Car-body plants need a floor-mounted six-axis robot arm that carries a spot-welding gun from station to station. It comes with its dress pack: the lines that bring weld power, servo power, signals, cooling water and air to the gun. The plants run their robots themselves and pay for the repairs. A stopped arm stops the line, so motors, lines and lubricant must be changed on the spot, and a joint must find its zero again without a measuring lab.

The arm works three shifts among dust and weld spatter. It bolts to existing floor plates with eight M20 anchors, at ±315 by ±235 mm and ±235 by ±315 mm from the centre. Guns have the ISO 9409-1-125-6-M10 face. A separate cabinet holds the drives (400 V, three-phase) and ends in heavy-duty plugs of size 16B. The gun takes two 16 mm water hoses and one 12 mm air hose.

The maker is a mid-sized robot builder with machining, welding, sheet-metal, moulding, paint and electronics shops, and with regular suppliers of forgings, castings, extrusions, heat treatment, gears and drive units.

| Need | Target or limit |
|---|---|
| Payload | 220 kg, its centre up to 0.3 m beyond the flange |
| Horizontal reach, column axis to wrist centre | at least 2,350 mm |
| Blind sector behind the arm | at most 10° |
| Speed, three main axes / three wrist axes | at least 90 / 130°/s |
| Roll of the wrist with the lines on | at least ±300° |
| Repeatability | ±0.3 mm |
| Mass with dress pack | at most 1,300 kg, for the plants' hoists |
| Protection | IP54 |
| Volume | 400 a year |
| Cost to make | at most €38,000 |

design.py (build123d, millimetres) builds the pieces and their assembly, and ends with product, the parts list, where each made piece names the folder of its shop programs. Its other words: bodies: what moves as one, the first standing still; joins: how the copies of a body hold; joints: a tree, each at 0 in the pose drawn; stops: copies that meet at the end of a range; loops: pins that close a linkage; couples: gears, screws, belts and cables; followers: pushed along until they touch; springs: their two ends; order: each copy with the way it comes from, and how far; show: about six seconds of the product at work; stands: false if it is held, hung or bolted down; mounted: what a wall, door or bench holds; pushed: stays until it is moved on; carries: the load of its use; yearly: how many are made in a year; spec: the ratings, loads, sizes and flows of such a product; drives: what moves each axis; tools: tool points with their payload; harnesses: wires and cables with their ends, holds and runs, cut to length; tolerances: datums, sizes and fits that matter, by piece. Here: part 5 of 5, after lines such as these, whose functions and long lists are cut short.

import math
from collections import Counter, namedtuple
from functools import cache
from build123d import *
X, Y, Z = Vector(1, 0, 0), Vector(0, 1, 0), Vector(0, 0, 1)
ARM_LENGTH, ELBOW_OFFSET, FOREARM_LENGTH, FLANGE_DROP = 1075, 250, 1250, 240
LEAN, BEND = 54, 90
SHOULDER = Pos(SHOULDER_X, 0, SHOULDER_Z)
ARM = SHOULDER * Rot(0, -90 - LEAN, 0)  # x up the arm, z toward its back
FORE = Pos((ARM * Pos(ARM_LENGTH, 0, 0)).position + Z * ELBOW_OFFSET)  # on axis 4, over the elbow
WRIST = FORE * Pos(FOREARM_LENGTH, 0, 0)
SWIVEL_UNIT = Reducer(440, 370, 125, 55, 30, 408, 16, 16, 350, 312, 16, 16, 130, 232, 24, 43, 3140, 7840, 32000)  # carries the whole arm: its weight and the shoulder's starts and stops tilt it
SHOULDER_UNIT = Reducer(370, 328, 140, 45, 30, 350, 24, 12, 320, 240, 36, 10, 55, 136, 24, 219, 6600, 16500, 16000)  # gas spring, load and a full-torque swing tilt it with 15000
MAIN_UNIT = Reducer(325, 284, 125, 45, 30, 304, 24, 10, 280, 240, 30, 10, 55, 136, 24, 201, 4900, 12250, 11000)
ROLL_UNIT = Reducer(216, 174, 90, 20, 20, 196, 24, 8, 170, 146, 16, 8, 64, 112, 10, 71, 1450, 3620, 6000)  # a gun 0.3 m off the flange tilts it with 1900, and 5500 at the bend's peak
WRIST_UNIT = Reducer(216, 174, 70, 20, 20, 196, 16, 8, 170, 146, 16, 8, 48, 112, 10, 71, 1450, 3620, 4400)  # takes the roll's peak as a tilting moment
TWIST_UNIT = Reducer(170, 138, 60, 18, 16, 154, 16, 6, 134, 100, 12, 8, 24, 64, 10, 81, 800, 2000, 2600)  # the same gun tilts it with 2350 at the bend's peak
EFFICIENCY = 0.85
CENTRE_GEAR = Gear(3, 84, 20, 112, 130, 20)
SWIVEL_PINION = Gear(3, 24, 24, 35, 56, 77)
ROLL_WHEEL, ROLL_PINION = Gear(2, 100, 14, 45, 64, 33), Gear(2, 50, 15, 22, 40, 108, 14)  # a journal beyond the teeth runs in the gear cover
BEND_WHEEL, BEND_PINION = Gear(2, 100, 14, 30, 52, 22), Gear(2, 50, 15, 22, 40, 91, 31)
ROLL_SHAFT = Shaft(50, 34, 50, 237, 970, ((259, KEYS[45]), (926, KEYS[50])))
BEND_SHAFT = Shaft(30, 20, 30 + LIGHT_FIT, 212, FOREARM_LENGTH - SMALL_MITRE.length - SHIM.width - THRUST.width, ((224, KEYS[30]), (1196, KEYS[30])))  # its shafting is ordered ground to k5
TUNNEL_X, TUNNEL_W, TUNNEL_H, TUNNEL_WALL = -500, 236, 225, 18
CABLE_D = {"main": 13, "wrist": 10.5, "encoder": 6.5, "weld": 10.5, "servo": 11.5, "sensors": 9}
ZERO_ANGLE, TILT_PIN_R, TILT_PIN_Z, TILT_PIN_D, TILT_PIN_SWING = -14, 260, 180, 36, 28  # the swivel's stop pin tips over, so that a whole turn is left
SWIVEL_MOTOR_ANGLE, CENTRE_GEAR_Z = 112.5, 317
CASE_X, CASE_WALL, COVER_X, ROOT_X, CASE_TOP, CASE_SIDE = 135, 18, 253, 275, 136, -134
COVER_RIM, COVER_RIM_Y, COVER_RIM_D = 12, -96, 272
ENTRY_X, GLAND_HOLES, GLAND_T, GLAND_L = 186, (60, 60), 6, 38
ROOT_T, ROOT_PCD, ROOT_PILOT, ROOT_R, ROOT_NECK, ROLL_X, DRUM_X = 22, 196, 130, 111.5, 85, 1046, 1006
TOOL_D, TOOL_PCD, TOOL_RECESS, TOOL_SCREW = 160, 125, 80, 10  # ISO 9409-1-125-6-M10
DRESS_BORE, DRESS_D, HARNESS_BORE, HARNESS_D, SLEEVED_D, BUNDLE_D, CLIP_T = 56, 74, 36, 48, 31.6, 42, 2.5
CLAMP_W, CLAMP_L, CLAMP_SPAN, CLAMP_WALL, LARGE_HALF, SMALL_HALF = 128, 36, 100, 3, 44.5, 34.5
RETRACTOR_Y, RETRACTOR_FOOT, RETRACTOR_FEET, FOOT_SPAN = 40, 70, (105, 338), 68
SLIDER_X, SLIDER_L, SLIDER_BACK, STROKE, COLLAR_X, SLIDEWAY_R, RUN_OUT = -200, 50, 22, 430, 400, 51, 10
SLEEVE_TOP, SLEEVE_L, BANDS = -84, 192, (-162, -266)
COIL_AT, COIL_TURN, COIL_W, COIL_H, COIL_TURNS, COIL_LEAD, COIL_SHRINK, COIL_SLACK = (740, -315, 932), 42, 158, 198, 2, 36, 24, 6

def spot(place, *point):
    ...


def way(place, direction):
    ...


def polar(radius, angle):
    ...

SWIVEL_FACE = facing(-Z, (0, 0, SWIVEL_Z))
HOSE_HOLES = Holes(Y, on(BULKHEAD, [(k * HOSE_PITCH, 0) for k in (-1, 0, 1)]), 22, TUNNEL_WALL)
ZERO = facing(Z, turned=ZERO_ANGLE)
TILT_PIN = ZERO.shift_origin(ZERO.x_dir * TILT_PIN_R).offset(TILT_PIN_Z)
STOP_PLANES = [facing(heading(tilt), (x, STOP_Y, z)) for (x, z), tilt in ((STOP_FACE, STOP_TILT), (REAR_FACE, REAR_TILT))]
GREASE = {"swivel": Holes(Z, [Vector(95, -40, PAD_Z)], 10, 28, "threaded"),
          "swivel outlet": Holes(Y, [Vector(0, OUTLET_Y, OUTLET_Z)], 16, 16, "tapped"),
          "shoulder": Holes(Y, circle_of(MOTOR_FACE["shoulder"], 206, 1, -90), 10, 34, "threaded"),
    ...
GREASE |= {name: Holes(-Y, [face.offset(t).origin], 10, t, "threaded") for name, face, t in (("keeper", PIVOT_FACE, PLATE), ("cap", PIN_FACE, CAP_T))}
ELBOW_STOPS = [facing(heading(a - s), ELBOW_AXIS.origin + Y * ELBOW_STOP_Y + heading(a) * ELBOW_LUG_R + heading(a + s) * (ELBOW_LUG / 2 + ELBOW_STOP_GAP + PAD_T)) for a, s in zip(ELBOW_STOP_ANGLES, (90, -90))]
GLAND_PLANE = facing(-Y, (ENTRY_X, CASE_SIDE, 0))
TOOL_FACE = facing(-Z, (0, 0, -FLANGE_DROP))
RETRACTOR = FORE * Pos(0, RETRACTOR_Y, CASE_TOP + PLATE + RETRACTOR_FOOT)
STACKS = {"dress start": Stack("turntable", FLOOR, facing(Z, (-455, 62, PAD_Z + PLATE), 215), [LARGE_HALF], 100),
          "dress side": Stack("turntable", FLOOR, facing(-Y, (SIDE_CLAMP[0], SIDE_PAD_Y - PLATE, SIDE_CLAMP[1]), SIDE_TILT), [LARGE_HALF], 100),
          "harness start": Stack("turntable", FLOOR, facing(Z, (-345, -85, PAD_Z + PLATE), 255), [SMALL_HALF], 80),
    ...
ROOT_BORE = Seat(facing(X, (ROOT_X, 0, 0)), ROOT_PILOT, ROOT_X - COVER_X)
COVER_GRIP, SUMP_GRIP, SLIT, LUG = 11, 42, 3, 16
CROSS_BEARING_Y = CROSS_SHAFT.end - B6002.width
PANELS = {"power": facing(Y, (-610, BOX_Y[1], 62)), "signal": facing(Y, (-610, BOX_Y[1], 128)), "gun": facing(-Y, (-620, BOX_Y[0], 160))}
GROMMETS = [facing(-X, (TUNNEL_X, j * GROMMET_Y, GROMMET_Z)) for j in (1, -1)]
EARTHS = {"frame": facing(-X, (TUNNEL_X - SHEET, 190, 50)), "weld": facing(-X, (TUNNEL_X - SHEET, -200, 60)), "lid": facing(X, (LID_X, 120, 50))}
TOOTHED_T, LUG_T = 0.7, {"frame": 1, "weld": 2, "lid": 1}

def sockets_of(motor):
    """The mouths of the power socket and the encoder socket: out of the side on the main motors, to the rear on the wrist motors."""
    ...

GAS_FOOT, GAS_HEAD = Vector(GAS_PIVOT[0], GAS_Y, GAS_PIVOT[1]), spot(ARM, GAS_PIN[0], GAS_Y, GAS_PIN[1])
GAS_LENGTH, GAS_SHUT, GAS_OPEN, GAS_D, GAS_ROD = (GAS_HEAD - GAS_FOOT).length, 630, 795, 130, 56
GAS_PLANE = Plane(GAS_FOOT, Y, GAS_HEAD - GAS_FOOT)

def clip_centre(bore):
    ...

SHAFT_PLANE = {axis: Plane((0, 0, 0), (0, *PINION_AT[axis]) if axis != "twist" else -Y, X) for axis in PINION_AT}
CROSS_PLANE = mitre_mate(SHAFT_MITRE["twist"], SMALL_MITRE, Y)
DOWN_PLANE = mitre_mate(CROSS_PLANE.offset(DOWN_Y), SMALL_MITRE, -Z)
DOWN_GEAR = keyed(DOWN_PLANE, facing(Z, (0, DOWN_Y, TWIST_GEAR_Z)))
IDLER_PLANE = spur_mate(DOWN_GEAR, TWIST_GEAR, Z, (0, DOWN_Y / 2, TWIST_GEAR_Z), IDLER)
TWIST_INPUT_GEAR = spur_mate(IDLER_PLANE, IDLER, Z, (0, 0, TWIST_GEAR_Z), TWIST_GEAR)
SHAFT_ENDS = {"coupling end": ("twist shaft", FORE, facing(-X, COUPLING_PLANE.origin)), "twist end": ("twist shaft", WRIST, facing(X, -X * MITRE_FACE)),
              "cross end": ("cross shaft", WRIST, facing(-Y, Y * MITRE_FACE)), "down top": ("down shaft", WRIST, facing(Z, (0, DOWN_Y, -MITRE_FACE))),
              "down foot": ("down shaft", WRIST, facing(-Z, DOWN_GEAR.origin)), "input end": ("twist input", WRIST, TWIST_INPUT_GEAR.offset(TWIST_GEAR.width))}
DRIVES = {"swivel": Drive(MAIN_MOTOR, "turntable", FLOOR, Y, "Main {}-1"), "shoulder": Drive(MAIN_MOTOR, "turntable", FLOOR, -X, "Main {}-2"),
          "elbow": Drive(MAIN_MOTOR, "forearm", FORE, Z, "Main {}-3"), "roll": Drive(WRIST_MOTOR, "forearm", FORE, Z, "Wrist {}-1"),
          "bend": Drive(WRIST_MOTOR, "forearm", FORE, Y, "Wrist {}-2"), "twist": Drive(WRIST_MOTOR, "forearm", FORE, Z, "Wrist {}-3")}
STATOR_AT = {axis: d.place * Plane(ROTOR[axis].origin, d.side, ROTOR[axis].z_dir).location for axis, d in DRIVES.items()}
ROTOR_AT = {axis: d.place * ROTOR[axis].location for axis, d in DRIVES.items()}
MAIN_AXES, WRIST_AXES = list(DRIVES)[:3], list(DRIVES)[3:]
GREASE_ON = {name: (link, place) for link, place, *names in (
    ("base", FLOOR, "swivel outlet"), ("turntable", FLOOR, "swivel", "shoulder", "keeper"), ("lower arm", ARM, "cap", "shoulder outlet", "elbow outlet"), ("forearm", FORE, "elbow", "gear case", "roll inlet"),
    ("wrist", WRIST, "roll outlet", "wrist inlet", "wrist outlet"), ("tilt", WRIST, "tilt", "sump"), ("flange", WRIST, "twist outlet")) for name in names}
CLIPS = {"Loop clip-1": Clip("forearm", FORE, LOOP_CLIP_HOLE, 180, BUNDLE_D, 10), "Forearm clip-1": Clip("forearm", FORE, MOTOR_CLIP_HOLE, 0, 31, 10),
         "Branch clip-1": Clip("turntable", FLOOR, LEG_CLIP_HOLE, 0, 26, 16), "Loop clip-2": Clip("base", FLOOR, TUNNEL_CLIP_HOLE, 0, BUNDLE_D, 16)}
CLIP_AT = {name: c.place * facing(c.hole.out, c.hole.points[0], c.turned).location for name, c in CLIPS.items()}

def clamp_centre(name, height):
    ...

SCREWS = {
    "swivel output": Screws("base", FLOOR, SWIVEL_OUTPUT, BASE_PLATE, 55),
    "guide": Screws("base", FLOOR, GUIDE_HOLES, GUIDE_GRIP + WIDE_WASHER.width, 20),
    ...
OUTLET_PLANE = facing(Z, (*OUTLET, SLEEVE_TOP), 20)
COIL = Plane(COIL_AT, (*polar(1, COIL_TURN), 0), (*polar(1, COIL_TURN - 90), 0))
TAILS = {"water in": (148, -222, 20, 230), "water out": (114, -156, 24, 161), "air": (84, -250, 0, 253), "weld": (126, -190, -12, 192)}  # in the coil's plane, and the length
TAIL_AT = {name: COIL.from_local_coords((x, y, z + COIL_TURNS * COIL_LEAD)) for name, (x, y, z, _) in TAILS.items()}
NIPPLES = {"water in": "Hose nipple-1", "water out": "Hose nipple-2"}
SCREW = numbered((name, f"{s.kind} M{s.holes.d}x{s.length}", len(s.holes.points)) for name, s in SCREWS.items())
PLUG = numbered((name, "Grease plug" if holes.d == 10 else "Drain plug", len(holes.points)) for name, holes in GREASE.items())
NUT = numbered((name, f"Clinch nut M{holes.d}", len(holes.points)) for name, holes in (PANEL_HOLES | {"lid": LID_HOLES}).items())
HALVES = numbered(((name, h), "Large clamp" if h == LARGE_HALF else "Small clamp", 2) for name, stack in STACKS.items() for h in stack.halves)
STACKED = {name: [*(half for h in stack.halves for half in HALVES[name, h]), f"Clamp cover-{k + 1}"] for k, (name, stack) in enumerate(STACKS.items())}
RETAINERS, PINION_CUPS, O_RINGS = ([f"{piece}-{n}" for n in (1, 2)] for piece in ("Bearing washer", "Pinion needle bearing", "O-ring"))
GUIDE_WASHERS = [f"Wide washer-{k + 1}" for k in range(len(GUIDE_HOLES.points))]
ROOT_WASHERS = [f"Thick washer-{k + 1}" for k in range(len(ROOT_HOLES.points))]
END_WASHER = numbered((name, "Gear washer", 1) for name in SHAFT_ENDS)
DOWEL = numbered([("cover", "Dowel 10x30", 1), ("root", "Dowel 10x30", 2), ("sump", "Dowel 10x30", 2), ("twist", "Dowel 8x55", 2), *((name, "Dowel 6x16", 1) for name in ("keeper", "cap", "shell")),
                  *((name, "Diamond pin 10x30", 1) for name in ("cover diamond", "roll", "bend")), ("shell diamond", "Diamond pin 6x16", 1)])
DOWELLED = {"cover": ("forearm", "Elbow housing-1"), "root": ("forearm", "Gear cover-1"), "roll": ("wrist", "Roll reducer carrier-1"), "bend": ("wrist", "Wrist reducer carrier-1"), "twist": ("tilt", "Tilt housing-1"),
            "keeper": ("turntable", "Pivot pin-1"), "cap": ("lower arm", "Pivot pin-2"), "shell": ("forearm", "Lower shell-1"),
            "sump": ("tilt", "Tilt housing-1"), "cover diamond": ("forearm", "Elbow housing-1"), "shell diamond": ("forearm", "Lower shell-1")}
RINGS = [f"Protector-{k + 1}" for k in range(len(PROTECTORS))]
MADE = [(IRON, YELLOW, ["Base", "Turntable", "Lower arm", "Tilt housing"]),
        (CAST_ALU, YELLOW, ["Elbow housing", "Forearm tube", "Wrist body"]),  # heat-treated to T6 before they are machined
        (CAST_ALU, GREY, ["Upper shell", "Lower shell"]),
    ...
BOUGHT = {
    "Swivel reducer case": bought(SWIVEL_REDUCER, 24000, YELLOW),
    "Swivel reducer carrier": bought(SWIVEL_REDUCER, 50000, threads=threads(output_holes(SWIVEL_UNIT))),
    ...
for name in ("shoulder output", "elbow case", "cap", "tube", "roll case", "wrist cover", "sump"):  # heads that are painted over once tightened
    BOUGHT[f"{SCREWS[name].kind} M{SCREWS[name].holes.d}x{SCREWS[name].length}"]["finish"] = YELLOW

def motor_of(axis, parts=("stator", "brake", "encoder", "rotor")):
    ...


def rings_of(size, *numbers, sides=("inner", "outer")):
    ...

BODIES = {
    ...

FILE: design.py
    "forearm": ["Elbow housing-1", "Main reducer case-1", "Input seal-2", "Gear cover-1", "Forearm tube-1", "Bearing 6009 outer-1", "Shaft seal-1", "Shaft seal-2", "Roll reducer case-1", *RETAINERS, *PINION_CUPS,
                *ROOT_WASHERS, "Stop pad-3", "Stop pad-4", "Cable gland-1", "Post-1", "Retractor plate-1", "Lower shell-1", "Upper shell-1", "Retractor collar-1", "Retractor spring-1"],
    "wrist": ["Wrist body-1", "Wrist cover-1", "Roll reducer carrier-1", "Wrist reducer carrier-1", "Neck spacer-1", "Neck ring-1", "Neck seal-1", *rings_of(6906, 1, 2, 3, sides=["outer"]),
              "Holder plate-1", "Holder rod-1", "Holder arm-1", "Sleeve clamp-1", "End sleeve-1", "End grommet-1", "Hose band-1", "Hose band-2",
              *RINGS],  # the rings are locked on the conduit where it swings with the wrist; they also follow its bends
    "tilt": ["Tilt housing-1", "Wrist reducer case-1", "Side cover-1", "Twist housing-1", "Twist reducer case-1", "Down spacer-1", "Circlip-1", "Idler pin-1", "Idler washer-1", *rings_of(6002, 1, 2, 3, sides=["outer"])],
    "flange": ["Tool flange-1", "Twist reducer carrier-1"],
    "centre gear": ["Centre gear-1"],
    "swivel rotor": ["Main rotor-1", "Swivel pinion-1", "Large end washer-1"],
    "shoulder rotor": ["Main rotor-2", "Shoulder input gear-1"],
    "elbow rotor": ["Main rotor-3", "Elbow input gear-1"],
    "roll shaft": ["Roll shaft-1", "Roll wheel-1", "Roll input gear-1", "Roll key-1", "Long key-1", "Bearing 6009 inner-1", "Large needle bearing-1", "Large needle bearing-2",
                   "Wheel circlip-1", "Bend shaft seal-1", "Bend shaft seal-2"],
    "roll rotor": ["Wrist rotor-1", "Roll pinion-1", "End washer-1"],
    "bend input": ["Bend input gear-1", "Large mitre-2", "Small needle bearing-3"],
    "bend shaft": ["Bend shaft-1", "Bend wheel-1", "Large mitre-1", "Bend key-1", "Bend key-2", "Large spacer-1", "Steady bush-1", "Small needle bearing-1", "Small needle bearing-2",
                   *rings_of(6906, 1, 2, 3, sides=["inner"]), *O_RINGS, "Large snap ring-1", "Large snap ring-2", "Twist shaft seal-1", "Twist shaft seal-2"],
    "bend rotor": ["Wrist rotor-2", "Bend pinion-1", "End washer-2"],
    "twist input": ["Twist input gear-1", "Twist gear-2"],
    "idler": ["Idler-1", "Idler needle bearing-1"],
    "down shaft": ["Down shaft-1", "Twist gear-1", "Small mitre-4", "Twist key-5", "Short key-1", "Small spacer-1", "Small spacer-3", *rings_of(6002, 1, 2, sides=["inner"])],
    "cross shaft": ["Cross shaft-1", "Small mitre-2", "Small mitre-3", "Twist key-3", "Twist key-4", "Shim-3", "Shaft circlip-1", "Shaft circlip-2", "Small spacer-2", "Bearing 6002 inner-3"],
    "twist shaft": ["Twist shaft-1", "Small mitre-1", "Coupling-1", "Coupling spider-1", "Twist key-1", "Twist key-2", "Thrust bearing-1", "Thrust bearing-2", "Shim-1", "Shim-2",
                    "Small snap ring-1", "Small snap ring-2"],
    "twist rotor": ["Wrist rotor-3", "Coupling hub-1"],
    "stop pin": ["Stop pin-1"],
    "gas barrel": ["Gas spring barrel-1", "Gas spring eye-1"],
    "gas rod": ["Gas spring rod-1", "Gas spring eye-2"],
    "slider": ["Slider-1"],
    **{f"{hose} nipple": [nipple] for hose, nipple in NIPPLES.items()},
}
for name, fastened in SCREWS.items():
    BODIES[fastened.body] += SCREW[name]
for name, (link, _) in GREASE_ON.items():
    BODIES[link] += PLUG[name]
for name, (link, *_) in SHAFT_ENDS.items():
    BODIES[link] += END_WASHER[name]
for name, (link, _) in DOWELLED.items():
    BODIES[link] += DOWEL[name]
for name, stack in STACKS.items():
    BODIES[stack.body] += STACKED[name]
for name, clip in CLIPS.items():
    BODIES[clip.body] += [name]
for name, drive in DRIVES.items():
    BODIES[drive.body] += motor_of(name)[:3]


def hinge(name, parent, child, at, axis, *limits):
    return {"name": name, "type": "hinge", "on": parent, "moves": child, "at": at, "axis": axis, **({"range": limits} if limits else {})}


def spindle(name, parent, at, axis):
    return hinge(name, parent, name, at, axis)


# The conduit ends on the wrist body: a whole turn of roll winds it round the forearm and draws the retractor out.
# Bend and twist are taken by the free lines beyond the end sleeve.
JOINTS = [
    hinge("swivel", "base", "turntable", SWIVEL_FACE.origin, Z, -178, 178),
    hinge("shoulder", "turntable", "lower arm", SHOULDER.position, Y, LEAN - 65, LEAN + 80),
    hinge("elbow", "lower arm", "forearm", spot(ARM, ARM_LENGTH, 0, 0), Y, -190 - LEAN, 80 - LEAN),
    hinge("roll", "forearm", "wrist", spot(FORE, ROLL_X, 0, 0), X, -360, 360) | {"after": {"retractor": STROKE}},
    hinge("bend", "wrist", "tilt", WRIST.position, Y, -128 - BEND, 128 - BEND),
    hinge("twist", "tilt", "flange", spot(WRIST, 0, 0, -FLANGE_DROP), Z, -360, 360),
    spindle("centre gear", "turntable", Vector(0, 0, CENTRE_GEAR_Z), Z),
    spindle("swivel rotor", "turntable", ROTOR_AT["swivel"].position, Z),
    spindle("shoulder rotor", "turntable", ROTOR_AT["shoulder"].position, Y),
    spindle("elbow rotor", "forearm", ROTOR_AT["elbow"].position, Y),
    spindle("roll shaft", "forearm", spot(FORE, ROOT_X, 0, 0), X),
    spindle("roll rotor", "forearm", ROTOR_AT["roll"].position, X),
    spindle("bend input", "wrist", spot(WRIST, 0, 70, 0), Y),
    spindle("bend shaft", "forearm", spot(FORE, ROLL_SHAFT.start, 0, 0), X),
    spindle("bend rotor", "forearm", ROTOR_AT["bend"].position, X),
    spindle("twist input", "tilt", spot(WRIST, TWIST_INPUT_GEAR.origin), Z),
    spindle("idler", "tilt", spot(WRIST, IDLER_PLANE.origin), Z),
    spindle("down shaft", "tilt", spot(WRIST, DOWN_GEAR.origin), Z),
    spindle("cross shaft", "tilt", spot(WRIST, 0, CROSS_BEARING_Y, 0), Y),
    spindle("twist shaft", "forearm", spot(FORE, BEND_SHAFT.end, 0, 0), X),
    spindle("twist rotor", "forearm", ROTOR_AT["twist"].position, X),
    hinge("stop pin", "base", "stop pin", TILT_PIN.origin, ZERO.x_dir, -TILT_PIN_SWING, TILT_PIN_SWING),
    hinge("gas pivot", "turntable", "gas barrel", GAS_FOOT, Y, -5, 45),
    {"name": "gas stroke", "type": "slide", "on": "gas barrel", "moves": "gas rod", "at": GAS_HEAD, "axis": GAS_PLANE.z_dir, "range": [GAS_SHUT - GAS_LENGTH, GAS_OPEN - GAS_LENGTH]},
    *(hinge(f"{hose} nipple", "wrist", f"{hose} nipple", TAIL_AT[hose], Z) | {"type": "ball", "slack": True} for hose in NIPPLES),  # each dangles on its hose
    {"name": "retractor", "type": "slide", "on": "forearm", "moves": "slider", "at": spot(RETRACTOR, SLIDER_X, 0, 0), "axis": X, "range": [0, STROKE]},
]


def geared(follows, drive, ratio, follower, driver, **more):
    return {"follows": follows, "drive": drive, "ratio": ratio, "between": [follower, driver], **more}


SWIVEL_STAGE, WRIST_STAGE = CENTRE_GEAR.teeth / SWIVEL_PINION.teeth, ROLL_WHEEL.teeth / ROLL_PINION.teeth
# The wrist is coupled: the bend shaft also turns once with each turn of roll, and the twist shaft with each turn of bend
COUPLES = [
    geared("centre gear", "swivel", -SWIVEL_UNIT.ratio, "Centre gear-1", "Swivel reducer carrier-1", unit=True),
    geared("swivel rotor", "centre gear", -SWIVEL_STAGE, "Swivel pinion-1", "Centre gear-1"),
    geared("shoulder rotor", "shoulder", SHOULDER_UNIT.ratio, "Shoulder input gear-1", "Shoulder reducer carrier-1", unit=True),
    geared("elbow rotor", "elbow", -MAIN_UNIT.ratio, "Elbow input gear-1", "Main reducer carrier-1", unit=True),
    geared("roll shaft", "roll", ROLL_UNIT.ratio, "Roll input gear-1", "Roll reducer carrier-1", unit=True),
    geared("roll rotor", "roll shaft", -WRIST_STAGE, "Roll pinion-1", "Roll wheel-1"),
    geared("bend input", "bend", 1 - WRIST_UNIT.ratio, "Bend input gear-1", "Wrist reducer case-1", unit=True),
    geared("bend shaft", "bend input", 1, "Large mitre-1", "Large mitre-2"),
    geared("bend rotor", "bend shaft", -WRIST_STAGE, "Bend pinion-1", "Bend wheel-1"),
    geared("twist input", "twist", TWIST_UNIT.ratio, "Twist input gear-1", "Twist reducer carrier-1", unit=True),
    geared("idler", "twist input", -1, "Idler-1", "Twist gear-2"),
    geared("down shaft", "idler", -1, "Twist gear-1", "Idler-1"),
    geared("cross shaft", "down shaft", 1, "Small mitre-3", "Small mitre-4"),
    geared("twist shaft", "cross shaft", 1, "Small mitre-1", "Small mitre-2"),
    geared("twist rotor", "twist shaft", 1, "Coupling hub-1", "Coupling spider-1"),
]


def servo(axis, unit, ratio, speed, **more):
    """The controller limits the mean and the peak torque to what the reducer allows."""
    motor = DRIVES[axis].motor
    return {"joint": axis, "by": motor_of(axis, ("stator", "rotor")), "rated": min(unit.mean, round(motor.rated * ratio * EFFICIENCY, -1)), "peak": min(unit.peak, motor.peak * ratio * EFFICIENCY),
            "speed": speed, "brake": True, **more}


SERVOS = [servo("swivel", SWIVEL_UNIT, SWIVEL_UNIT.ratio * SWIVEL_STAGE, 120),
          servo("shoulder", SHOULDER_UNIT, SHOULDER_UNIT.ratio, 105),  # the gas spring leaves 5950 N m at most, and 6600 with a gun 0.3 m off the flange
          servo("elbow", MAIN_UNIT, MAIN_UNIT.ratio, 110),
          servo("roll", ROLL_UNIT, ROLL_UNIT.ratio * WRIST_STAGE, 145),
          servo("bend", WRIST_UNIT, (WRIST_UNIT.ratio - 1) * WRIST_STAGE, 145, **{"with": "roll"}),
          servo("twist", TWIST_UNIT, TWIST_UNIT.ratio, 220, **{"with": "roll"})]  # it turns with bend too


# ---------------------------------------------------------------- Order of assembly
def put(names, side=None, travel=0):
    return {"put": [names] if isinstance(names, str) else names, **({"from": side, "travel": travel} if side else {})}


def lead(name, *moves):
    return {"put": [name], "path": moves}


def screw_in(name):
    s = SCREWS[name]
    return put(SCREW[name], way(s.place, s.holes.out), s.length + 2)


def screw_in_from_the_side(name, sunk=0, washers=None):
    """Screws, or their washers, that start between two flanges."""
    s = SCREWS[name]
    return [{"put": [copy for copy, p in zip(washers or SCREW[name], s.holes.points) if (p.Y > 0) == (side is Y)], "path": [s.holes.out * (s.length + sunk + 2), side * 200]} for side in (Y, -Y)]


def plug_up(name):
    return put(PLUG[name], way(GREASE_ON[name][1], GREASE[name].out), 12)


def retain(name, *moves):
    out = SHAFT_ENDS[name][2].z_dir
    return [lead(END_WASHER[name][0], out * 4, *moves), lead(SCREW[name][0], out * 14, *moves)]


def aside(name, steps, side, travel):
    return [{"group": name, "steps": steps}, put("@" + name, side, travel)]


def reducer(kind, gear):
    return [f"{kind} reducer case-1", f"{kind} reducer carrier-1", gear]


def motor_with_pinion(axis, pinion, washer, *moves):
    out = way(ROTOR_AT[axis], Z)
    steps = [put(motor_of(axis)), put(pinion, out, 90), put(washer, out, 90), screw_in(axis + " pinion")]
    return [{"group": axis + " motor", "steps": steps}, lead(f"@{axis} motor", *(moves or [-out * 160])), screw_in(axis + " motor")]


def stack_on(name, start, end=None):
    """Pieces of a clamp stack, which rest on two guide pins until the screws take their place."""
    stack = STACKS[name]
    return [put(copy, way(stack.place, stack.plane.z_dir), 45) for copy in STACKED[name][start:end]]


def clamp_up(name):
    """The upper half and the cover, once the conduit lies in the lower half."""
    return [*stack_on(name, -2), screw_in(name)]


def clip_on(name):
    return [put(name, CLIPS[name].hole.out, 50), screw_in(name)]


ROLL_KEY, BEND_KEY, TWIST_KEY = (plane.x_dir for plane in SHAFT_PLANE.values())
# The steady bush goes on the twist shaft on the bench, and the two are pushed into the bend shaft together. Lips pass grooves and keyseats on a fitting sleeve.
STEADY_STEPS = [put("Twist shaft-1"), put("Small snap ring-1", X, 560), *aside("steady bush", [put("Steady bush-1"), put(O_RINGS[0], -X, 10), put(O_RINGS[1], X, 10)], X, 560), put("Small snap ring-2", X, 540)]
INNER_SHAFT_STEPS = [
    put("Bend shaft-1"), *aside("twist shaft", STEADY_STEPS, -X, 1050),
    *(put(f"{piece}-{n}", side, 50) for n, side in ((1, -X), (2, X)) for piece in ("Twist shaft seal", "Small needle bearing")), put("Bend key-1", BEND_KEY, 10), put("Bend wheel-1", -X, 60),
    put("Thrust bearing-1", -X, 30), put("Shim-1", -X, 30), put("Twist key-1", TWIST_KEY, 10), put("Coupling-1", -X, 40), *retain("coupling end"), put("Coupling spider-1", -X, 30)]
TUBE_STEPS = [
    put("Forearm tube-1"), put("Shaft seal-1", -X, 40), put("Shaft seal-2", X, 140), plug_up("roll inlet"),
    put(rings_of(6009, 1), -X, 30), put(RETAINERS, -X, 20), screw_in("retainer"),
    *aside("gear cover", [put("Gear cover-1"), put(PINION_CUPS, -X, 20), put(DOWEL["root"], X, 20)], -X, 30), *screw_in_from_the_side("tube", washers=ROOT_WASHERS), *screw_in_from_the_side("tube"),
    *aside("roll shaft", [put("Roll shaft-1"), *(put(f"{piece}-{n}", side, 20) for n, side in ((1, -X), (2, X)) for piece in ("Bend shaft seal", "Large needle bearing")), put("Long key-1", ROLL_KEY, 10)], X, 800),
    put("Roll key-1", ROLL_KEY, 10), put("Roll wheel-1", -X, 50), put("Wheel circlip-1", -X, 20), *aside("inner shafts", INNER_SHAFT_STEPS, -X, 1050)]
TILT_STEPS = [
    put("Tilt housing-1"), put(rings_of(6002, 1), -Z, 130), put("Down spacer-1", -Z, 130), put(rings_of(6002, 2), -Z, 40), put("Circlip-1", -Z, 30),
    put("Down shaft-1", -Z, 160), lead("Small spacer-1", Z * 28, Y * 80),
    lead("Twist key-5", DOWN_PLANE.x_dir * 4, Z * 24, Y * 80), lead("Small mitre-4", Z * 24, Y * 100), *retain("down top", Y * 80),
    put("Small spacer-3", -Z, 30), put("Short key-1", DOWN_PLANE.x_dir, 10), put("Twist gear-1", -Z, 30), *retain("down foot"),
    put("Idler washer-1", -Z, 30), *aside("idler", [put("Idler-1"), put("Idler needle bearing-1", Z, 20)], -Z, 30), put("Idler pin-1", -Z, 50), screw_in("idler"),
    put(DOWEL["twist"] + DOWEL["sump"], -Z, 20), put("Twist housing-1", -Z, 50), screw_in("sump"), plug_up("sump"),
    *aside("twist reducer", [put(reducer("Twist", "Twist input gear-1")), put("Twist gear-2", Z, 20), *retain("input end")], -Z, 80), screw_in("twist case"), screw_in("twist case short"),
    *aside("bend reducer", [put(reducer("Wrist", "Bend input gear-1")), put("Small needle bearing-3", -Y, 30), put("Large mitre-2", -Y, 40), put(DOWEL["bend"], -Y, 20)], -Y, 220), screw_in("bend case"),
    *aside("cross shaft", [put("Cross shaft-1"), put("Shaft circlip-1", -Y, 30), put("Shim-3", -Y, 30), put("Twist key-3", CROSS_PLANE.x_dir, 10), put("Small mitre-2", -Y, 30), *retain("cross end")], -Y, 280),
    put("Shaft circlip-2", Y, 50), lead("Twist key-4", CROSS_PLANE.x_dir * 6, Y * 50), put("Small mitre-3", Y, 60), put("Small spacer-2", Y, 30),
    *aside("side cover", [put("Side cover-1"), put(rings_of(6002, 3), -Y, 20)], Y, 40), screw_in("side cover"), plug_up("tilt")]
ORDER = [
    put("Base-1"), put("Stop pin-1", Z, 90), put("Stop axle-1", ZERO.x_dir, 80), plug_up("swivel outlet"), put("Hose bulkhead-1", Y, 30), screw_in("bulkhead"), *(lead(copy, Z * 70, -X * 240) for copy in ("Loop clip-2", *SCREW["Loop clip-2"])),
    *aside("turntable", [put("Turntable-1"), put(reducer("Swivel", "Centre gear-1"), -Z, 130), screw_in("swivel case"), put("Sleeve seal-1", -Z, 30)], Z, 100), screw_in("swivel output"),
    put("Cable sleeve-1", Z, 240), screw_in("sleeve"), put("Sleeve liner-1", Z, 240), put("Cable guide-1", -Z, 180), put(GUIDE_WASHERS, -Z, 20), screw_in("guide"), plug_up("swivel"),
    *clip_on("Branch clip-1"), *motor_with_pinion("swivel", "Swivel pinion-1", "Large end washer-1"),
    put("Tail plate-1", Z, 200), screw_in("tail plate"),
    put("Side plate-1", -Y, 30), screw_in("side plate"),
    *(put(f"Stop pad-{k + 1}", plane.z_dir, 14) for k, plane in enumerate(STOP_PLANES)),
    put(reducer("Shoulder", "Shoulder input gear-1"), -Y, 200), screw_in("shoulder case"), put("Input seal-1", Y, 40), plug_up("shoulder"), put(motor_of("shoulder"), Y, 120), screw_in("shoulder motor"),
    put("Lower arm-1", -Y, 120), screw_in("shoulder output"), plug_up("shoulder outlet"), plug_up("elbow outlet"),
    put(["Gas spring barrel-1", "Gas spring rod-1", "Gas spring eye-1", "Gas spring eye-2"], GAS_PLANE.z_dir.rotate(Axis.Y, 14), 800) | {"turn": {"at": GAS_FOOT, "axis": Y, "angle": 14}},  # charged once pinned
    *aside("clevis pin", [put("Pivot pin-1"), put(DOWEL["keeper"], -Y, 20)], -Y, 160), put("Keeper plate-1", -Y, 30), screw_in("keeper"), plug_up("keeper"),
    *aside("fork pin", [put("Pivot pin-2"), put(DOWEL["cap"], -Y, 20)], -Y, 160), put("Pin cap-1", -Y, 30), screw_in("cap"), plug_up("cap"),
    *aside("elbow", [put("Elbow housing-1"), put(reducer("Main", "Elbow input gear-1"), -Y, 240), screw_in("elbow case"), put("Input seal-2", Y, 40), plug_up("elbow"),
                     put(DOWEL["cover"] + DOWEL["cover diamond"], X, 20), *(put(f"Stop pad-{k + 3}", plane.z_dir, 14) for k, plane in enumerate(ELBOW_STOPS))], Y, 120), screw_in("elbow output"),
    *aside("forearm tube", TUBE_STEPS, X, 130), *screw_in_from_the_side("gear cover", ROOT_BORE.depth + COVER_RIM - COVER_GRIP), plug_up("gear case"),
    *motor_with_pinion("bend", "Bend pinion-1", "End washer-2", -X * 80, (Y + Z) * 2, -X * 19.5, Y * 25, -X * (BEND_PINION.journal + 1), Y * 200),
    *motor_with_pinion("roll", "Roll pinion-1", "End washer-1"),
    put(motor_of("elbow"), Y, 140), screw_in("elbow motor"),
    put(reducer("Roll", "Roll input gear-1"), X, 300), screw_in("roll case"), put(DOWEL["roll"], X, 20),
    *aside("neck ring", [put("Neck ring-1"), put("Neck seal-1", -X, 20)], X, 220), put("Large snap ring-1", X, 220),
    *aside("wrist body", [put("Wrist body-1"), put(rings_of(6906, 3), -X, 130), put(rings_of(6906, 2), -X, 130), put("Neck spacer-1", -X, 130), put(rings_of(6906, 1), -X, 30)], X, 220), *screw_in_from_the_side("roll output"),
    plug_up("roll outlet"), lead("Large snap ring-2", X * 78, -Y * 120), lead("Large spacer-1", X * 78, -Y * 120), lead("Bend key-2", BEND_KEY * 4, X * 50, -Y * 120), lead("Large mitre-1", X * 50, -Y * 140),

    lead("Thrust bearing-2", X * 40, -Y * 120), lead("Shim-2", X * 40, -Y * 120), lead("Twist key-2", TWIST_KEY * 4, X * 20, TWIST_KEY * 90), lead("Small mitre-1", X * 30, -Y * 120),
    *retain("twist end", -Y * 120), plug_up("wrist inlet"),  # until here the shafts are backed through the twist motor's opening
    *aside("twist motor", [put(motor_of("twist")), put("Coupling hub-1", X, 40)], -X, 120), screw_in("twist motor"),  # the hub goes on warm
    *aside("tilt housing", TILT_STEPS, Y, 220), screw_in("bend output"), put("Wrist cover-1", -Y, 30), screw_in("wrist cover"), plug_up("wrist outlet"),
    put("Tool flange-1", -Z, 30), screw_in("twist output"), plug_up("twist outlet"),
    *aside("connector box", [put("Connector box-1"), put([f"Standoff-{k + 1}" for k in range(4)], X, 20), put(["Earth stud-1", "Earth stud-2"], X, 20), put(NUT["lid"], X, 10),
                             *(put(NUT[name], -plane.z_dir, 10) for name, plane in PANELS.items()), put(["Grommet-1", "Gun grommet-1", "Earth washer-1", "Earth washer-2"], -X, 30)], -X, 60), screw_in("box"),
    put("Battery board-1", -X, 220), screw_in("board"), put(["Panel socket-1", "Panel socket-2"], Y, 30), put("Panel socket-3", -Y, 30),
    *(screw_in(name + " panel") for name in PANELS),
    put("Lower holder plate-1", -Y, 30), screw_in("lower plate"), put("Upper holder plate-1", -Y, 30), screw_in("upper plate"), put("Cable gland-1", -Y, 60), screw_in("gland"),
    put("Post-1", Z, 60), *aside("retractor plate", [put("Retractor plate-1"), *clip_on("Forearm clip-1")], Z, 60), screw_in("retractor plate"), screw_in("post"),
    *(step for name in STACKS for step in stack_on(name, 0, 1)),  # the arm's harness is now laid in the open clamps
    *clamp_up("harness start"), *clamp_up("harness side"), *stack_on("lower holder", 1, 3), *clamp_up("elbow holder"),
    *aside("holder plate", [put("Holder plate-1"), put("Holder rod-1", -Y, 20)], -Y, 30), screw_in("hanger"),
    *aside("holder arm", [put("Holder arm-1"), put("Sleeve clamp-1", Y, 60), screw_in("lap")], -Y, 60), screw_in("knuckle"), put("Lower shell-1", Z, 60), screw_in("feet"),
    # Slider, spring, collar, protector rings and end sleeve are threaded on the conduit, those with a rib sprung over its crests, and are laid with the dress pack; the upper band is still slack.
    put("Slider-1", Z, 120), put("Retractor collar-1", Z, 120), put(RINGS, Z, 400), put("Retractor spring-1", Z, 120), *aside("end sleeve", [put("End sleeve-1"), put("Hose band-1", -Z, 150)], Z, 120),
    screw_in("holder pinch"), put("Hose band-2", -Z, 50), put("End grommet-1", -Z, 40), put([*NIPPLES.values()], -Z, 40),
    *(step for name, stack in STACKS.items() if LARGE_HALF in stack.halves for step in clamp_up(name)), *clip_on("Loop clip-1"),
    put(DOWEL["shell"] + DOWEL["shell diamond"], Z, 20), put("Upper shell-1", Z, 100), screw_in("shell"),
    put(["Earth nut-1", "Earth nut-2"], -X, 20), put(["Lip gasket-1", "Lip gasket-2"], -X, 20), put([f"Lid washer-{k + 1}" for k in range(4)], -X, 20),
    *aside("lid", [put("Box lid-1"), put("Lid seal-1", Z, 20), put("Lid seal-2", -Z, 20), put("Earth stud-3", -X, 20), put("Earth washer-3", X, 20), put("Earth nut-3", X, 20)], -X, 220), screw_in("lid"),
    put("Base cover-1", -Z, 30), screw_in("sole"),  # from below, through the assembly stand
]


# ---------------------------------------------------------------- Wiring
# The controller stands in a cabinet of its own; its stop circuit cuts the drives and lets the brakes fall.
# Drives 1 to 3, 3 x 400 V, 14 A (36 A peak): power socket, 4 mm2 cables, main motors.
# Drives 4 to 6, 3 x 400 V, 7 A (21 A peak): power socket, 1.5 mm2 cables, wrist motors.
# Earth: power socket, a stud in the connector box and one in its lid, and a core to each motor; 16 mm2 bonds the weld circuit's earth to a third stud.
# Brake outputs, 24 V, 1 A each: power socket, a pair in each motor's cable.
# Encoder inputs, 5 V, 0.1 A each, RS-485: signal socket, a screened cable of three twisted pairs each.
# Encoder back-up, 3.6 V, under 1 mA: battery board, joined to the third pair at the signal socket.
# Welding gun: 600 V from the weld timer, servo and signal cables at the gun socket; water and air at the bulkhead in the base.
# Through axis 1 each harness is one sleeved bundle that stands upright for 0.5 m, so that its cables, which are rated for 360 degrees a metre each way, bear the whole swivel there.
# The arm's bundle comes in by a bow in the pedestal, and forks only above the sleeve.
TORSION = "torsion-rated robot cable"


def fore(*points):
    return [spot(FORE, *p) for p in points]


def hold(copy, place, along=X, **closed):
    return {"by": copy, "at": place.position, "along": way(place, along), **closed}


def clamp_holds(height):
    return {name: hold(HALVES[name, height][0], clamp_centre(name, height), after=SCREW[name][0]) for name, stack in STACKS.items() if height in stack.halves}


def clip_hold(name, **closed):
    return hold(name, CLIP_AT[name] * Pos(clip_centre(CLIPS[name].bore)), **closed)


def panel_end(name, copy, amps, mm2):
    plane = PANELS[name]
    return {"on": "Connector box-1", "drawn": copy, "by": "heavy-duty", "at": plane.offset(-12).origin, "out": -plane.z_dir, "row": X, "amps": amps, "mm2": mm2,
            "keyed": "coding pins", "fitted_in_place": True}


def earth_end(name, out):
    plane = EARTHS[name]
    return {"on": f"Earth stud-{list(EARTHS).index(name) + 1}", "by": "ring M6", "at": plane.offset(TOOTHED_T).origin, "out": out, "row": plane.z_dir}


def motor_end(axis, plug):
    encoder = plug == "M12 8"
    mouth = STATOR_AT[axis] * sockets_of(DRIVES[axis].motor)[encoder].location
    return {"on": motor_of(axis)[2 * encoder], "by": plug, "at": mouth.position, "out": way(mouth, Z), "keyed": "coded inserts and axis numbers", "fitted_in_place": True}


def motor_cables(k, axis):
    mm2, d, amps = (4, CABLE_D["main"], 14) if axis in MAIN_AXES else (1.5, CABLE_D["wrist"], 7)
    power = [("U", "red", amps), ("V", "white", amps), ("W", "black", amps), ("PE", "green-yellow", 0), ("BRAKE+", "brown 0.75 mm2", 1), ("BRAKE-", "blue 0.75 mm2", 1)]
    signal = [("5V", "red", 0.1), ("0V", "black", 0.1), ("DATA+", "green", 0.01), ("DATA-", "yellow", 0.01), ("BAT+", "orange", 0.001), ("BAT-", "grey", 0.001)]

    def cores(rows):
        return [[net if net == "PE" else f"{net}{k // 2 + 1}" if "BAT" in net else f"{net} {k + 1}", str(6 * k + n + 1), str(n + 1), colour, load] for n, (net, colour, load) in enumerate(rows)]

    return [{"kind": f"black 6x{mm2} {TORSION} 600 V", "d": d, "from": "power", "to": f"{axis} motor", "cores": cores(power)},
            {"kind": f"black 6x0.25 screened twisted pair {TORSION}", "d": CABLE_D["encoder"], "from": "signal", "to": f"{axis} encoder", "cores": cores(signal)}]


def in_conduit(bore, *via):
    return {"via": via, "cover": f"conduit {bore}"}


def tied(*via):
    return {"via": via, "cover": "ties"}


def sleeved(*via):
    return {"via": via, "cover": "sleeve"}


ARM_HARNESS = {
    "name": "Arm", "after": STACKED["dress end"][0],
    "ends": {"power": panel_end("power", "Panel socket-1", 16, 4), "signal": panel_end("signal", "Panel socket-2", 10, 2.5), "battery": {"board": "Battery board-1", "ref": "J1"},
             "earth": earth_end("frame", -Y), "lid": earth_end("lid", -Y),
             **{f"{axis} motor": motor_end(axis, "M23") for axis in DRIVES}, **{f"{axis} encoder": motor_end(axis, "M12 8") for axis in DRIVES}},
    "holds": {"grommet": hold("Grommet-1", GROMMETS[0].location, Z), "branch": clip_hold("Branch clip-1"), "forearm": clip_hold("Forearm clip-1"), **clamp_holds(SMALL_HALF),
              "gland": hold("Cable gland-1", FORE * GLAND_PLANE.offset(20).location, Z), "fork": {"at": (-32, 28, 600), "along": Z}},
    "runs": [tied("power", 300, (-600, 110, 80), "grommet"), tied("signal", 300, (-600, 110, 110), "grommet"), ["battery", 150, (-570, 215, 165), "signal"], ["earth", 200, (-550, 130, 52), "power"],
             ["lid", 330, (-670, 60, 45), (-630, 110, 45), "power"],
             sleeved("grommet", 1030, (-330, 50, 70), (-170, 40, 42), (-45, 25, 75), (-18, 15, 190), (-20, 10, 375), "fork"), sleeved("fork", 190, (8, 55, 650), "branch"),
             ["branch", 470, (70, 300, 640), (20, 410, 595), (-50, 385, 577), "swivel motor"], ["branch", 350, (60, 260, 665), (0, 340, 690), (-55, 315, 696), "swivel encoder"],
             ["branch", 320, (45, 260, 650), (70, 362, 632), "shoulder motor"], ["branch", 470, (50, 300, 675), (80, 462, 650), "shoulder encoder"],
             sleeved("fork", 590, (-75, 10, 665), (-160, 10, 650), (-240, 20, 550), (-305, 15, 450), "harness start"),
             in_conduit(HARNESS_BORE, "harness start", 402, (-335, -200, 418), (-250, -278, 430), "harness side",
                        993, (20, -290, 445), (135, -290, 495), (202, -290, 590), (202, -295, 730), (110, -300, 850), "lower holder", 544, "elbow holder"),
             sleeved("elbow holder", 790, *fore((-110, -303, -205), (-185, -303, -110), (-115, -303, -30), (85, -300, -8)), "gland"),
             tied("gland", 353, *fore((ENTRY_X, -110, 15), (ENTRY_X, -88, 58), (180, -48, 86), (135, 5, 88), (85, 38, 108)), "forearm"),
             ["forearm", 300, *fore((-70, 65, 118), (-135, 45, 100), (-115, 0, 88)), "twist motor"], ["forearm", 340, *fore((-110, 40, 105), (-175, 20, 50)), "twist encoder"],
             ["forearm", 290, *fore((-85, 45, 120), (-128, 90, 138)), "roll motor"], ["forearm", 300, *fore((-120, 55, 108), (-172, 100, 85)), "roll encoder"],
             ["forearm", 450, *fore((-100, 70, 100), (-165, 150, 20), (-125, 210, -55)), "bend motor"], ["forearm", 450, *fore((-140, 60, 90), (-205, 105, 0)), "bend encoder"],
             ["forearm", 620, *fore((-120, 70, 118), (-165, 180, 100), (-50, 265, 30)), "elbow motor"], ["forearm", 780, *fore((-135, 75, 125), (-185, 230, 70), (-40, 365, -30)), "elbow encoder"]],
    "wires": [["PE", "power.37", "earth.1", "4 mm2 green-yellow"], ["PE", "power.38", "lid.1", "4 mm2 green-yellow"],
              *([f"BAT{pole}{k // 2 + 1}", f"battery.{2 * k + n + 1}", f"signal.{6 * k + n + 5}", f"AWG24 {colour}", 0.001] for k in range(6) for n, (pole, colour) in enumerate((("+", "orange"), ("-", "grey"))))],
    "cables": [cable for k, axis in enumerate(DRIVES) for cable in motor_cables(k, axis)]}

# The gun is not fitted: its hoses and weld leads hang in a coil, its two cables straight down.
OUTLET_MOUTH = WRIST * OUTLET_PLANE.offset(-SLEEVE_L).location
HOSES = {"water in": 310, "water out": 295, "air": 280}  # from the bulkhead to where they join the leads
HANGING = {"servo": (14, 59), "sensors": (26, 70)}
COIL_TIES = [*(turn + part for turn in range(COIL_TURNS) for part in (0, 0.75)), COIL_TURNS]  # the hank is tied at its side and its top
COIL_HOLDS = [f"coil {k + 1}" for k in range(len(COIL_TIES))]


def on_coil(turns):
    w, h = (size - COIL_SHRINK * turns for size in (COIL_W, COIL_H))
    return COIL.from_local_coords((polar(w, -360 * turns)[0], polar(h, -360 * turns)[1], COIL_LEAD * turns))


def coil_run(k):
    start, end = COIL_TIES[k:k + 2]
    length = round(math.pi * (end - start) * (COIL_W + COIL_H - COIL_SHRINK * (start + end))) + COIL_SLACK
    points = [on_coil(n / 8) for n in range(round(8 * start) + 1, round(8 * end))]
    return {"via": [COIL_HOLDS[k], length, *points, COIL_HOLDS[k + 1]], **({} if start % 1 else {"cover": "ties"})}


def free_end(name, at):
    return {"at": at, "out": Z, **({"on": NIPPLES[name], "by": "fitting"} if name in NIPPLES else {"by": "open", "body": "wrist"})}


DRESS_PACK = {
    "name": "Dress pack", "after": "Retractor spring-1",
    "ends": {"gun": panel_end("gun", "Panel socket-3", 70, 25), "bond": earth_end("weld", Y),
             **{f"{name} coupling": {"on": "Hose bulkhead-1", "by": "fitting", "at": at - Y * TUNNEL_WALL, "out": -Y} for name, at in zip(HOSES, HOSE_HOLES.points)},
             **{name: free_end(name, at) for name, at in TAIL_AT.items()},
             **{name: free_end(name, Vector(OUTLET_MOUTH.position.X + x, OUTLET_MOUTH.position.Y + y, 590)) for name, (x, y) in HANGING.items()}},
    "holds": {"grommet": hold("Gun grommet-1", GROMMETS[1].location, Z), "join": clip_hold("Loop clip-2"), **clamp_holds(LARGE_HALF), "loop": clip_hold("Loop clip-1", after=SCREW["Loop clip-1"][0]),
              "slider": hold("Slider-1", RETRACTOR * Pos(SLIDER_X + SLIDER_BACK, 0, 0), after="Upper shell-1"), "sleeve": hold("End sleeve-1", WRIST * OUTLET_PLANE.offset(-70).location, Z, after=SCREW["holder pinch"][0]),
              "star": hold("End grommet-1", OUTLET_MOUTH, Z, after="End grommet-1"), **{name: {"at": on_coil(turns), "along": COIL.x_dir if turns % 1 else Z} for turns, name in zip(COIL_TIES, COIL_HOLDS)}},
    "runs": [tied("gun", 340, (-610, -120, 125), "grommet"), ["bond", 380, (-525, -120, 70), (-595, -140, 130), "gun"], tied("grommet", 210, "join"),
             *([f"{name} coupling", length, (-410, -25, 110), "join"] for name, length in HOSES.items()),
             sleeved("join", 1490, (-160, -38, 40), (-10, -20, 75), (15, -15, 190), (15, -15, 375), (10, -15, 605), (-120, -15, 700), (-250, 0, 600), (-355, 60, 460), "dress start"),
             in_conduit(DRESS_BORE, "dress start", 935, (-560, 5, 385), (-560, -105, 335), (-425, -324, 325), (-297, -423, 325), (-186, -411, 350), "dress side",
                        1135, (164, -365, 477), (306, -360, 578), (368, -360, 713), (331, -360, 817), (231, -365, 875), (74, -375, 907), "lower holder", 400, "upper holder",
                        1555, *fore((220, -575, -330), (295, -695, -25), (560, -720, 320), (745, -660, 260), (710, -535, 40), (580, -270, 0)), "dress end"),
             tied("dress end", 700, *fore((425, -60, 98), (415, 10, 100), (450, 80, 100), (530, 120, 105), (580, 180, 125), (540, 235, 155), (450, 215, 168)), "loop"),
             ["loop", 810, *fore((60, 215, 180), (-160, 215, 205), (-275, 150, 214), (-255, 60, 214)), "slider"],
             in_conduit(DRESS_BORE, "slider", 1850, *fore((500, RETRACTOR_Y, 214), (780, -20, 235), (1080, -105, 240), (1260, -175, 160), (1365, -220, 30)), "sleeve"), ["sleeve", 122, "star"],
             ["star", 308, COIL_HOLDS[0]], *map(coil_run, range(2 * COIL_TURNS)),
             *([COIL_HOLDS[-1], tail[-1], name] for name, tail in TAILS.items()), *(["star", 651, name] for name in HANGING)],
    "wires": [["PE", "gun.4", "bond.1", "16 mm2 green-yellow"]],
    "cables": [*({"kind": f"black 1x25 {TORSION} 600 V", "d": CABLE_D["weld"], "from": "gun", "to": "weld", "cores": [[net, str(n + 1), str(n + 1), colour, amps]]}
                 for n, (net, colour, amps) in enumerate((("WELD U", "black", 60), ("WELD V", "black", 60), ("PE", "green-yellow", 0)))),
               *({"kind": f"{colour} PU hose {d}x{d - 4}", "d": d, "from": f"{name} coupling", "to": name} for name, colour, d in (("water in", "red", 16), ("water out", "green", 16), ("air", "black", 12))),
               {"kind": f"black 6x1.5 {TORSION} 600 V", "d": CABLE_D["servo"], "from": "gun", "to": "servo", "amps": 6},
               {"kind": f"black 12x0.25 screened {TORSION}", "d": CABLE_D["sensors"], "from": "gun", "to": "sensors", "amps": 0.5}]}

product = {
    "name": "Six-axis 220 kg industrial robot with dress pack",
    "yearly": 400,
    "pieces": {**{name: {"folder": name.lower().replace(" ", "_"), "material": material, "finish": finish} for material, finish, names in MADE for name in names}, **BOUGHT},
    "bodies": BODIES,
    "joins": [
        *([a, b, "press"] for a, b in [
            ("Input seal-1", "Turntable-1"), ("Input seal-2", "Elbow housing-1"), *((f"Shaft seal-{n}", "Forearm tube-1") for n in (1, 2)), ("Sleeve seal-1", "Swivel reducer carrier-1"),
            *((f"Bend shaft seal-{n}", "Roll shaft-1") for n in (1, 2)), *((f"Twist shaft seal-{n}", "Bend shaft-1") for n in (1, 2)), ("Neck seal-1", "Neck ring-1"),
            *((cup, "Gear cover-1") for cup in PINION_CUPS), *((ring, piece) for ring in O_RINGS for piece in ("Steady bush-1", "Bend shaft-1")), ("Sleeve liner-1", "Cable sleeve-1"),
            ("Bearing 6009 outer-1", "Forearm tube-1"), ("Bearing 6009 inner-1", "Roll shaft-1"), ("Roll wheel-1", "Roll shaft-1"), ("Bend wheel-1", "Bend shaft-1"),
            *((f"Large needle bearing-{n}", "Roll shaft-1") for n in (1, 2)), *((f"Small needle bearing-{n}", "Bend shaft-1") for n in (1, 2)), ("Small needle bearing-3", "Bend input gear-1"),
            *((f"Bearing 6906 outer-{n}", "Wrist body-1") for n in (1, 2, 3)), *((f"Bearing 6906 inner-{n}", "Bend shaft-1") for n in (1, 2, 3)),
            ("Large mitre-1", "Bend shaft-1"), ("Large mitre-2", "Bend input gear-1"), ("Coupling-1", "Twist shaft-1"), ("Small mitre-1", "Twist shaft-1"),
            ("Small mitre-2", "Cross shaft-1"), ("Small mitre-3", "Cross shaft-1"), ("Bearing 6002 inner-3", "Cross shaft-1"), ("Bearing 6002 outer-3", "Side cover-1"),
            *((f"Bearing 6002 outer-{n}", "Tilt housing-1") for n in (1, 2)), *((f"Bearing 6002 inner-{n}", "Down shaft-1") for n in (1, 2)),
            ("Small mitre-4", "Down shaft-1"), ("Twist gear-1", "Down shaft-1"), ("Twist gear-2", "Twist input gear-1"), ("Idler needle bearing-1", "Idler-1"),
            ("Coupling hub-1", "Wrist rotor-3"), ("Coupling spider-1", "Coupling-1"), ("Stop axle-1", "Base-1"), *((dowel, piece) for name, (_, piece) in DOWELLED.items() for dowel in DOWEL[name]),
            *((f"Standoff-{k + 1}", "Connector box-1") for k in range(4)), *((f"Earth stud-{n}", "Connector box-1") for n in (1, 2)), ("Earth stud-3", "Box lid-1"), ("End grommet-1", "End sleeve-1"),
            *((nut, "Connector box-1") for nuts in NUT.values() for nut in nuts)]),
        *([a, b, "glue"] for a, b in [  # the foam's own adhesive
            *((f"Lid seal-{n}", "Box lid-1") for n in (1, 2)), *((f"Lip gasket-{n}", "Connector box-1") for n in (1, 2))]),
        *([grommet, "Connector box-1", "snap"] for grommet in ("Grommet-1", "Gun grommet-1")), ["Circlip-1", "Tilt housing-1", "snap"], *([f"Shaft circlip-{n}", "Cross shaft-1", "snap"] for n in (1, 2)),
        ["Wheel circlip-1", "Roll shaft-1", "snap"], *([f"{size} snap ring-{n}", shaft, "snap"] for size, shaft in (("Large", "Bend shaft-1"), ("Small", "Twist shaft-1")) for n in (1, 2)),
        ["Holder rod-1", "Holder plate-1", "weld"], ["Holder arm-1", "Holder rod-1", "clamp"], *([ring, "End sleeve-1", "clamp"] for ring in ("Sleeve clamp-1", "Hose band-1", "Hose band-2"))],
    "joints": JOINTS,
    "loops": [{"between": ["gas rod", "lower arm"], "at": GAS_HEAD, "axis": Y}],
    "stops": [*({"joint": "retractor", "at": at, "between": ["Slider-1", stop]} for at, stop in ((0, "Lower shell-1"), (STROKE, "Retractor collar-1"))),
              *({"joint": "stop pin", "at": k * TILT_PIN_SWING, "between": ["Stop pin-1", "Base-1"]} for k in (-1, 1))],
    "followers": [{"joint": "stop pin", "between": ["Stop pin-1", "Turntable-1"], "pushed": True}],
    "couples": COUPLES,
    "springs": [{"copy": "Retractor spring-1", "from": ["slider", spot(RETRACTOR, SLIDER_X + SLIDER_BACK, 0, 0)], "to": ["forearm", spot(RETRACTOR, COLLAR_X, 0, 0)]}],
    "drives": SERVOS,
    "tools": [{"on": "Tool flange-1", "at": spot(WRIST, TOOL_FACE.origin), "payload_kg": 220}],
    "harnesses": [ARM_HARNESS, DRESS_PACK],
    "order": ORDER,
    "show": [{"move": {"swivel": -90, "shoulder": 60, "elbow": -64, "twist": 90}, "seconds": 1.4},
             {"move": {"shoulder": 86, "elbow": -76, "bend": -10}, "seconds": 0.7},
             {"move": {"swivel": -70, "roll": 15, "bend": -45, "twist": -45}, "seconds": 1.1},
             {"move": {"swivel": 90, "shoulder": 50, "elbow": -60, "roll": 0, "bend": 0}, "seconds": 1.8},
             {"move": {"shoulder": 80, "elbow": -70, "roll": -15, "bend": -80, "twist": 90}, "seconds": 1.1},
             {"move": {"swivel": 0, "shoulder": 0, "elbow": 0, "roll": 0, "bend": 0, "twist": 0}, "seconds": 1.4}],
    "carries": [{"on": ["Tool flange-1"], "newtons": 2160}],
    # These dowel holes get their last pass of the reamer in a trial assembly, through both pieces
    "tolerances": {"together": [["Gear cover", "Forearm tube"], ["Tilt housing", "Twist housing"]]},
    "stands": False,
    "mounted": ["Base-1"],
    "spec": {"grams": 1150000, "volts": 400, "ip": 54, "mates": [["Tool flange-1", f"PCD {TOOL_PCD}"]]},
}
